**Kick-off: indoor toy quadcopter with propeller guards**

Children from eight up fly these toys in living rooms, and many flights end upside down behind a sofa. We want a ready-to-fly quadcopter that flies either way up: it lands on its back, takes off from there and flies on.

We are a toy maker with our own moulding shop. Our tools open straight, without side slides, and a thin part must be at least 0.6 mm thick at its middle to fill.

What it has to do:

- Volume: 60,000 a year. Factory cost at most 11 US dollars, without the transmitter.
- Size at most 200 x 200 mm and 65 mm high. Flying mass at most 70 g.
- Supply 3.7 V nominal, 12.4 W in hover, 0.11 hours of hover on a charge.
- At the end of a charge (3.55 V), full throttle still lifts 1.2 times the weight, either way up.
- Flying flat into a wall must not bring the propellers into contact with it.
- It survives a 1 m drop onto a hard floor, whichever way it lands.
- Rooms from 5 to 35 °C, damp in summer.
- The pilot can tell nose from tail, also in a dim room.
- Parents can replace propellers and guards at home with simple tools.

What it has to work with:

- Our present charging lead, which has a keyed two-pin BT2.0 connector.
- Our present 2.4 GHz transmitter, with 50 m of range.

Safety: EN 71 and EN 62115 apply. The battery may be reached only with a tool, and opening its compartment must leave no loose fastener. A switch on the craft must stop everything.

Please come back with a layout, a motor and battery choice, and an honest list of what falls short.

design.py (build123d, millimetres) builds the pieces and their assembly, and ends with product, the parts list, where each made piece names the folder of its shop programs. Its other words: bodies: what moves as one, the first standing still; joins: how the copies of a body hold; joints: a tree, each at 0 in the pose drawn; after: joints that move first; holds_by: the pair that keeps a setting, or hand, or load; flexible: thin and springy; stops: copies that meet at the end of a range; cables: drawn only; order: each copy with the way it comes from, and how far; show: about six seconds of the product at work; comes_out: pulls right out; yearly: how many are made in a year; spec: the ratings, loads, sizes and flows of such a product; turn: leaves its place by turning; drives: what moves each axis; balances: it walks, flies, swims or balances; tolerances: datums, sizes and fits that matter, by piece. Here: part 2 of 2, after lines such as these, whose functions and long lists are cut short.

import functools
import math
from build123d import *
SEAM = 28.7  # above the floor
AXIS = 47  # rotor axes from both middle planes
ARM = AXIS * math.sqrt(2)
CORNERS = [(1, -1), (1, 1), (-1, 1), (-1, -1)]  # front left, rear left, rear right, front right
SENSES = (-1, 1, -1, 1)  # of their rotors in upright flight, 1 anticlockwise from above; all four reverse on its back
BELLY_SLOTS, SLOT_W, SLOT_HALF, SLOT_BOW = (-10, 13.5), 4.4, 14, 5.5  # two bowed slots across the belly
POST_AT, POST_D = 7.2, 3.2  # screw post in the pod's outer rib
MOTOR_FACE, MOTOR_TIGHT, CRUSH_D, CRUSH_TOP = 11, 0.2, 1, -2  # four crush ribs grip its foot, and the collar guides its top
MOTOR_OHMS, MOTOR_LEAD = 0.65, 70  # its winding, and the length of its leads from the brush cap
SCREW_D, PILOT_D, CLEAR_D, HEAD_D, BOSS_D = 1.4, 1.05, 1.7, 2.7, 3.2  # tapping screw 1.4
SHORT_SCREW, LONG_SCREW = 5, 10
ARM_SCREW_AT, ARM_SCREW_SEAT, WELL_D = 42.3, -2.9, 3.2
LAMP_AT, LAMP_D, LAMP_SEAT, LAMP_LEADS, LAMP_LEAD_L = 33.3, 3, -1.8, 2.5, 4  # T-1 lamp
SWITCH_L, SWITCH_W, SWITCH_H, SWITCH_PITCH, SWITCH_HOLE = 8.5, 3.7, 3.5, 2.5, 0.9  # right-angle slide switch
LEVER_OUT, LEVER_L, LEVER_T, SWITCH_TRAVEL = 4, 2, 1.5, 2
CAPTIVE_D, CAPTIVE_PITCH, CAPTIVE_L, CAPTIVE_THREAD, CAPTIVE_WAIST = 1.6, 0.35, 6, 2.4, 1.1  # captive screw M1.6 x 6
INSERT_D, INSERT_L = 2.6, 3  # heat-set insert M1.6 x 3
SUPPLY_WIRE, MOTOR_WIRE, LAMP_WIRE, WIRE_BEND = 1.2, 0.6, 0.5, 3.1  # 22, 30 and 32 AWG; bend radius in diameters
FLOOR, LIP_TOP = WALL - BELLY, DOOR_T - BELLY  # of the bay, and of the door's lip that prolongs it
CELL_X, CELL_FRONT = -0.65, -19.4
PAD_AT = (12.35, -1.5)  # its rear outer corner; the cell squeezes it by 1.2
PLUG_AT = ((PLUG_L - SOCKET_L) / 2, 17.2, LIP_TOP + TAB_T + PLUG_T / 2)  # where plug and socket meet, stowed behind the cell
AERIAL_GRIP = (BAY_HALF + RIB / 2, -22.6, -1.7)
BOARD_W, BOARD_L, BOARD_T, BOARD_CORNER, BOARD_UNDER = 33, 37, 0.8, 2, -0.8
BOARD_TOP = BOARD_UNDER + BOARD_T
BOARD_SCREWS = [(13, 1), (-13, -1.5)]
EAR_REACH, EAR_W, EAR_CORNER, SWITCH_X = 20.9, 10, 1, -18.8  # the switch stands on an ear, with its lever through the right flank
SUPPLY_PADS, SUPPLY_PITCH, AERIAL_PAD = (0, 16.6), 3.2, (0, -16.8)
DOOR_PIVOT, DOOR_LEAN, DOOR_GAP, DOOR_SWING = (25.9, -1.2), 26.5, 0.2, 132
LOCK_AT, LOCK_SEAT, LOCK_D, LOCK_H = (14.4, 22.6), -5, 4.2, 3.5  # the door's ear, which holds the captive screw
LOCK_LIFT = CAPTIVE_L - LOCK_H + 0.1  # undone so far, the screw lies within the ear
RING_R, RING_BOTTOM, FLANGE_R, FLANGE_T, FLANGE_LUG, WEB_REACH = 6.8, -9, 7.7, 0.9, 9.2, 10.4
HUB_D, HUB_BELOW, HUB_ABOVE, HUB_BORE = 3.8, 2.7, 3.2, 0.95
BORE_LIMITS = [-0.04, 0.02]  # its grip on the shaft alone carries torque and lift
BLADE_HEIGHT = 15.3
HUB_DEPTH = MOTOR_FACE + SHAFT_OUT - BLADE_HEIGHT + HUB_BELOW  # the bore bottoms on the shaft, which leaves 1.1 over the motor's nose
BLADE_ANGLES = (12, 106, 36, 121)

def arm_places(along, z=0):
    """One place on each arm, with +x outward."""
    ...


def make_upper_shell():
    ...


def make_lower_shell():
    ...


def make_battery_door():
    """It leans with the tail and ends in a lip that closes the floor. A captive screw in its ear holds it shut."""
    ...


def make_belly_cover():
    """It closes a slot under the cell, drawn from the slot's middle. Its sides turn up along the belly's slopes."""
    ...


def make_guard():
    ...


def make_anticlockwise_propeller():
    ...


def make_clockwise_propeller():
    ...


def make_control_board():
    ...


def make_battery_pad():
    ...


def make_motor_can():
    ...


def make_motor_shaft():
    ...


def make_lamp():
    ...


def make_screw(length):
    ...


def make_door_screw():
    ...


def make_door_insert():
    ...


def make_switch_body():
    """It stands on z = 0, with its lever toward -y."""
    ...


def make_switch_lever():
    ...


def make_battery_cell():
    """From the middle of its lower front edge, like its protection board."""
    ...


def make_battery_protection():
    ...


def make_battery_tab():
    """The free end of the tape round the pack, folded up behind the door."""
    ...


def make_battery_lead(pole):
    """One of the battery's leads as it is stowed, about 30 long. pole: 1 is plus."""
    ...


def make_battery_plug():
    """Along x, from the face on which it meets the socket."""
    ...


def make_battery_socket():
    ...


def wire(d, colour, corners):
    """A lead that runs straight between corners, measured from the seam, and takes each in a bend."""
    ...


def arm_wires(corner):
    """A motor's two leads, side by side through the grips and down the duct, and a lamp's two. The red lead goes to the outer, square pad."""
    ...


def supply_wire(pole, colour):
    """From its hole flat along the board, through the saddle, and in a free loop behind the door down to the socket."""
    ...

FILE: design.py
if __name__ == "__main__":
    seam, upside_down = Pos(0, 0, SEAM), Rot(180, 0, 0)
    pods = [seam * place for place in arm_places(ARM)]
    rotors = [seam * Location((x * AXIS, y * AXIS, BLADE_HEIGHT), (0, 0, angle)) for (x, y), angle in zip(CORNERS, BLADE_ANGLES)]
    lamps = [seam * place * Rot(180, 0, 90) for place in arm_places(LAMP_AT, LAMP_SEAT + 1)]
    battery, plug = seam * Pos(CELL_X, CELL_FRONT, FLOOR), seam * Pos(PLUG_AT)
    switch = seam * Location((SWITCH_X, 0, BOARD_TOP), (0, 0, -90))
    can, shaft, lamp, short_screw, long_screw = make_motor_can(), make_motor_shaft(), make_lamp(), make_screw(SHORT_SCREW), make_screw(LONG_SCREW)
    assembly = Compound(children=[
        seam * make_lower_shell(),  # Lower shell-1
        seam * make_upper_shell(),  # Upper shell-1
        *[place * make_guard() for place in pods],  # Guard
        rotors[0] * make_clockwise_propeller(),  # Orange clockwise propeller-1
        rotors[1] * make_anticlockwise_propeller(),  # Black anticlockwise propeller-1
        rotors[2] * make_clockwise_propeller(),  # Black clockwise propeller-1
        rotors[3] * make_anticlockwise_propeller(),  # Orange anticlockwise propeller-1
        *[place * Pos(0, 0, MOTOR_FACE) * can for place in pods],  # Motor can
        *[place * Pos(0, 0, MOTOR_FACE) * shaft for place in pods],  # Motor shaft
        *[place * lamp for place in (lamps[0], lamps[3])],  # Red lamp
        *[place * lamp for place in (lamps[1], lamps[2])],  # Blue lamp
        seam * Pos(0, 0, BOARD_UNDER) * make_control_board(),  # Control board-1
        switch * make_switch_body(),  # Switch body-1
        switch * make_switch_lever(),  # Switch lever-1
        seam * Pos(*PAD_AT, FLOOR) * make_battery_pad(),  # Battery pad-1
        battery * make_battery_cell(),  # Battery cell-1
        battery * make_battery_protection(),  # Battery protection board-1
        seam * make_battery_tab(),  # Battery pull tab-1
        seam * make_battery_lead(1),  # Battery red lead-1
        seam * make_battery_lead(-1),  # Battery black lead-1
        plug * make_battery_plug(),  # Battery plug-1
        plug * make_battery_socket(),  # Battery socket-1
        seam * make_battery_door(),  # Battery door-1
        *[seam * Pos(0, y) * make_belly_cover() for y in BELLY_SLOTS],  # Belly cover
        seam * Pos(*LOCK_AT, LOCK_SEAT) * upside_down * make_door_insert(),  # Door insert-1
        seam * Pos(*LOCK_AT, LOCK_SEAT - LOCK_H) * upside_down * make_door_screw(),  # Door screw-1
        *[seam * place * upside_down * short_screw for place in arm_places(ARM_SCREW_AT, ARM_SCREW_SEAT)],  # Short screw
        *[seam * Pos(x, y, BOARD_TOP) * short_screw for x, y in BOARD_SCREWS],  # Short screw
        *[place * Pos(POST_AT, 0, RING_BOTTOM) * upside_down * long_screw for place in pods],  # Long screw
    ])

ROTORS = ["front left rotor", "rear left rotor", "rear right rotor", "front right rotor"]
PROPELLERS = ["Orange clockwise propeller-1", "Black anticlockwise propeller-1", "Black clockwise propeller-1", "Orange anticlockwise propeller-1"]
LAMPS = ["Red lamp-1", "Red lamp-2", "Blue lamp-1", "Blue lamp-2"]
BATTERY_PARTS = ["Battery cell-1", "Battery protection board-1", "Battery pull tab-1", "Battery red lead-1", "Battery black lead-1", "Battery plug-1"]
MOTOR = (f"coreless motor 8.5 x 20, shaft 1, 3.7 V, 46000 rpm, winding {MOTOR_OHMS} ohm, shaft 5 long, 30 AWG leads {MOTOR_WIRE} thick and {MOTOR_LEAD} long, "
         "neutral brush timing, clockwise with red on plus")
BATTERY = "lithium polymer battery 802030, 3.7 V, 0.38 Ah, 25C, with protection board, pull tab, 22 AWG leads and keyed BT2.0 plug"
SWITCH = "slide switch SPDT, 8.5 x 3.7, 2 mm travel, lever 4, right angle"
HINGE = [0, DOOR_PIVOT[0], SEAM + DOOR_PIVOT[1]]
UNDONE = 360 * LOCK_LIFT / CAPTIVE_PITCH
UP, DOWN = [0, 0, 1], [0, 0, -1]


def copies(name, numbers=(1, 2, 3, 4)):
    return [f"{name}-{k}" for k in numbers]


def spin(degrees):
    return {rotor: sense * degrees for rotor, sense in zip(ROTORS, SENSES)}


product = {
    "name": "Toy quadcopter drone with propeller guards",
    "yearly": 60000,
    "balances": True,
    "pieces": {
        "Lower shell": {"folder": "lower_shell", "material": "ABS", "finish": "black plastic"},
        "Upper shell": {"folder": "upper_shell", "material": "ABS", "finish": "#b3151f paint"},
        "Guard": {"folder": "guard", "material": "PA6", "finish": "black plastic"},
        "Orange clockwise propeller": {"folder": "clockwise_propeller", "material": "PA6", "finish": "#ff6a38 plastic"},
        "Black clockwise propeller": {"folder": "clockwise_propeller", "material": "PA6", "finish": "black plastic"},
        "Orange anticlockwise propeller": {"folder": "anticlockwise_propeller", "material": "PA6", "finish": "#ff6a38 plastic"},
        "Black anticlockwise propeller": {"folder": "anticlockwise_propeller", "material": "PA6", "finish": "black plastic"},
        "Battery door": {"folder": "battery_door", "material": "ABS", "finish": "black plastic"},
        "Belly cover": {"folder": "belly_cover", "material": "ABS", "finish": "black plastic"},
        "Battery pad": {"folder": "battery_pad", "material": "foam", "finish": "dark grey foam"},
        "Control board": {"folder": "control_board", "material": "FR4", "finish": "green plastic"},
        # The four motors are alike, as each runs both ways. The board's copper crosses the two that turn anticlockwise in upright flight.
        "Motor can": {"bought": MOTOR, "material": "steel, nickel plated", "finish": "nickel", "grams": 4.9},
        "Motor shaft": {"bought": MOTOR, "material": "stainless steel", "finish": "steel", "grams": 0.18},
        "Red lamp": {"bought": "LED 3", "finish": "#ff2a20 plastic"},
        "Blue lamp": {"bought": "LED 3", "finish": "#2a50ff plastic"},
        "Battery cell": {"bought": BATTERY, "material": "foil pouch, lithium polymer", "finish": "silver foil", "grams": 9.4},
        "Battery protection board": {"bought": BATTERY, "material": "circuit board under polyimide tape", "finish": "yellow tape", "grams": 0.6},
        "Battery pull tab": {"bought": BATTERY, "material": "polyester tape", "finish": "white tape", "grams": 0.03, "flexible": True},
        "Battery red lead": {"bought": BATTERY, "material": "copper wire, pvc", "finish": "red pvc", "grams": 0.13, "flexible": True},
        "Battery black lead": {"bought": BATTERY, "material": "copper wire, pvc", "finish": "black pvc", "grams": 0.11, "flexible": True},
        "Battery plug": {"bought": BATTERY, "material": "nylon", "finish": "white plastic", "grams": 0.3},
        "Battery socket": {"bought": "keyed two-pin socket BT2.0, 9 A, 15 A peak, on 22 AWG leads", "material": "nylon", "finish": "white plastic", "grams": 0.3},
        "Switch body": {"bought": SWITCH, "material": "zinc steel", "finish": "zinc steel", "grams": 0.24},
        "Switch lever": {"bought": SWITCH, "material": "pom", "finish": "black plastic", "grams": 0.04},
        "Door insert": {"bought": f"INSERT M{CAPTIVE_D}x{INSERT_L}"},
        "Door screw": {"bought": f"captive pan head screw M{CAPTIVE_D} x {CAPTIVE_L}, cross recess, waisted", "material": "stainless steel", "finish": "steel", "grams": 0.13,
                       "threads": [{"male": True, "d": CAPTIVE_D, "pitch": CAPTIVE_PITCH, "from": [0, 0, CAPTIVE_THREAD - CAPTIVE_L], "to": [0, 0, -CAPTIVE_L]}]},
        "Short screw": {"bought": f"TAPPING {SCREW_D}x{SHORT_SCREW}"},
        "Long screw": {"bought": f"TAPPING {SCREW_D}x{LONG_SCREW}"},
    },
    "bodies": {"frame": ["Lower shell-1"], **{rotor: [shaft, propeller] for rotor, shaft, propeller in zip(ROTORS, copies("Motor shaft"), PROPELLERS)},
               "door": ["Battery door-1"], "door screw": ["Door screw-1"], "switch": ["Switch lever-1"]},
    "joins": [
        # The propellers pull off for a change. Motors and lamps are also trapped by the upper shell.
        *[[propeller, shaft, "press"] for propeller, shaft in zip(PROPELLERS, copies("Motor shaft"))],
        *[[part, "Lower shell-1", "press"] for part in copies("Motor can") + LAMPS],
        ["Battery pad-1", "Lower shell-1", "glue"],  # self-adhesive, and held on three sides by its pocket
        ["Door insert-1", "Lower shell-1", "press"],  # heat-set
        *[[cover, "Lower shell-1", "glue"] for cover in copies("Belly cover", (1, 2))],  # solvent cement, ABS on ABS
        ["Switch body-1", "Control board-1", "solder"],
        ["Battery pull tab-1", "Battery protection board-1", "glue"],
        *[[f"Battery {colour} lead-1", "Battery protection board-1", "solder"] for colour in ("red", "black")],
        ["Battery socket-1", "Battery plug-1", "press"],  # plugged by hand and held by its contacts' springs
    ],
    "joints": [
        *[{"name": rotor, "type": "hinge", "on": "frame", "moves": rotor, "at": [x * AXIS, y * AXIS, SEAM + MOTOR_FACE], "axis": UP} for rotor, (x, y) in zip(ROTORS, CORNERS)],
        {"name": "door", "type": "hinge", "on": "frame", "moves": "door", "at": HINGE, "axis": [1, 0, 0], "range": [0, DOOR_SWING],
         "after": {"door screw": UNDONE}, "holds_by": ["Door screw-1", "Battery door-1"]},
        # The screw comes off the insert's thread and swings away in the door's ear.
        {"name": "door screw", "type": "screw", "on": "frame", "moves": "door screw", "at": [*LOCK_AT, SEAM + LOCK_SEAT], "axis": DOWN, "pitch": CAPTIVE_PITCH, "range": [0, UNDONE],
         "comes_out": True},
        {"name": "switch", "type": "slide", "on": "frame", "moves": "switch", "at": [SWITCH_X, 0, SEAM + BOARD_TOP + SWITCH_W / 2], "axis": [0, -1, 0], "range": [0, SWITCH_TRAVEL],
         "holds_by": ["Switch lever-1", "Switch body-1"]},
    ],
    "stops": [{"joint": "door", "at": DOOR_SWING, "between": ["Battery door-1", "Upper shell-1"]}],
    # 0.77 mN m for each ampere and 0.65 ohm: 1.4 A lasting and 4.2 A from rest. With the propeller: 15,200 rpm, 0.93 mN m and 1.3 A in hover.
    # A bridge and its leads add 0.14 ohm, and the battery, plug and leads 0.09 ohm for all four. So full throttle gives 18,600 rpm and 1.5 times the weight
    # at 3.7 V, 1.8 times on a full cell (4.2 V) and 1.4 times on a spent one (3.55 V), either way up.
    "drives": [{"joint": rotor, "by": [can, shaft], "rated": 0.001, "peak": 0.003, "speed": 111000} for rotor, can, shaft in zip(ROTORS, copies("Motor can"), copies("Motor shaft"))],
    # VBAT: the cell, 3.7 V, through its protection board, the BT2.0 plug and two 22 AWG leads to J1; the saddle takes the pull on these leads.
    # 3.8 A in hover and 7.7 A at full throttle, 9 A on a full cell; the plug bears 9 A and the cell 9.5 A. With no limit, a start would peak at 15 A and a reversal at 19 A.
    # VSW: VBAT through slide switch SW1, 40 mA. It is the stop: without the controller, resistors hold every gate off, for the motors and the lamps,
    # and Q18 keeps VBAT from the controller's pins.
    # +3V0: regulator U4 from VSW, for controller U1, gyro and accelerometer U2 and radio U3, whose wire aerial lies along the nose. They run down to 2.4 V.
    # Motors M1 to M4: full bridges of 5 A MOSFETs, Q2 to Q17, on VBAT, 1.9 to 2.2 A each at full throttle, 4.8 A blocked and 4.7 A in a reversal. They have no brake or encoder.
    # Two soldered leads along each arm, the red one to the square hole; their slack lies over the board. Schottky diodes D5 to D12 carry each motor's current between pulses.
    # Shunts R30, R32, R34 and R36 give each motor's current to the controller. Its program holds the sum under 9 A, and stops all four
    # when one rotor has been blocked for 0.3 s; the program is no part of this design
    # Lamps D1 to D4: from VBAT through a resistor each, flashed by Q1, two leads each.
    "cables": [
        *[lead for corner in CORNERS for lead in arm_wires(corner)],
        supply_wire(1, "red"),
        supply_wire(-1, "black"),
        wire(LAMP_WIRE, "grey", [(*AERIAL_PAD, BOARD_TOP), (*AERIAL_PAD, 2.6), (-3, -22, 1.5), Vector(AERIAL_GRIP) - (2, 0, 0), Vector(AERIAL_GRIP) + (2, 0, 0), (15, -26.5, -1.9)]),  # the aerial ends free
    ],
    "order": [
        {"put": ["Lower shell-1"]},
        {"put": copies("Belly cover", (1, 2)), "from": DOWN, "travel": 10},
        {"put": ["Door insert-1"], "from": DOWN, "travel": 10},
        {"put": ["Battery pad-1"], "from": UP, "travel": 14},
        *[{"put": [can, shaft], "from": UP, "travel": 15} for can, shaft in zip(copies("Motor can"), copies("Motor shaft"))],
        # The board comes tested, with the aerial and the leads of the socket and the lamps soldered on.
        {"group": "board", "steps": [{"put": ["Control board-1"]}, {"put": ["Switch body-1", "Switch lever-1"], "from": UP, "travel": 8}]},
        {"put": ["@board"], "from": UP, "travel": 20},
        {"put": copies("Short screw", (5, 6)), "from": UP, "travel": 10},
        # The motors' leads are soldered into their plated holes from above, and all leads are pressed into their grips.
        {"put": LAMPS, "from": UP, "travel": 12},
        # The socket hangs on the board's leads; the user slides the battery in, plugs it outside the doorway and tucks the plug in after it
        {"group": "battery", "steps": [{"put": BATTERY_PARTS}, {"put": ["Battery socket-1"], "from": [1, 0, 0], "travel": 8}]},
        {"put": ["@battery"], "from": [0, 1, 0], "travel": 55},
        {"put": ["Battery door-1"], "turn": {"at": HINGE, "axis": [1, 0, 0], "angle": 120}, "path": [[0, 0, 1.5], [0, 10, 20]]},
        {"put": ["Door screw-1"], "from": DOWN, "travel": 10},  # its thread forms its way through the ear's narrow hole
        {"put": ["Upper shell-1"], "from": UP, "travel": 25},
        {"put": copies("Short screw"), "from": DOWN, "travel": 12},
        {"put": copies("Guard"), "from": DOWN, "travel": 45},
        {"put": copies("Long screw"), "from": DOWN, "travel": 14},
        {"put": PROPELLERS, "from": UP, "travel": 10},
    ],
    "show": [
        {"move": {"switch": SWITCH_TRAVEL}, "seconds": 0.3},
        {"light": True, "seconds": 0.4},
        {"move": spin(360), "seconds": 1},
        {"move": spin(2520), "seconds": 2.5, "steady": True},
        {"move": spin(720), "seconds": 2},
    ],
    "tolerances": {propeller.removesuffix("-1"): {"features": [{"at": [0, 0, HUB_DEPTH / 2 - HUB_BELOW], "size": BORE_LIMITS}]} for propeller in PROPELLERS},
    "spec": {"size": [174, 174, 56], "grams": 58.6, "volts": 3.7, "watts": 12.4, "run_hours": 0.11},
}
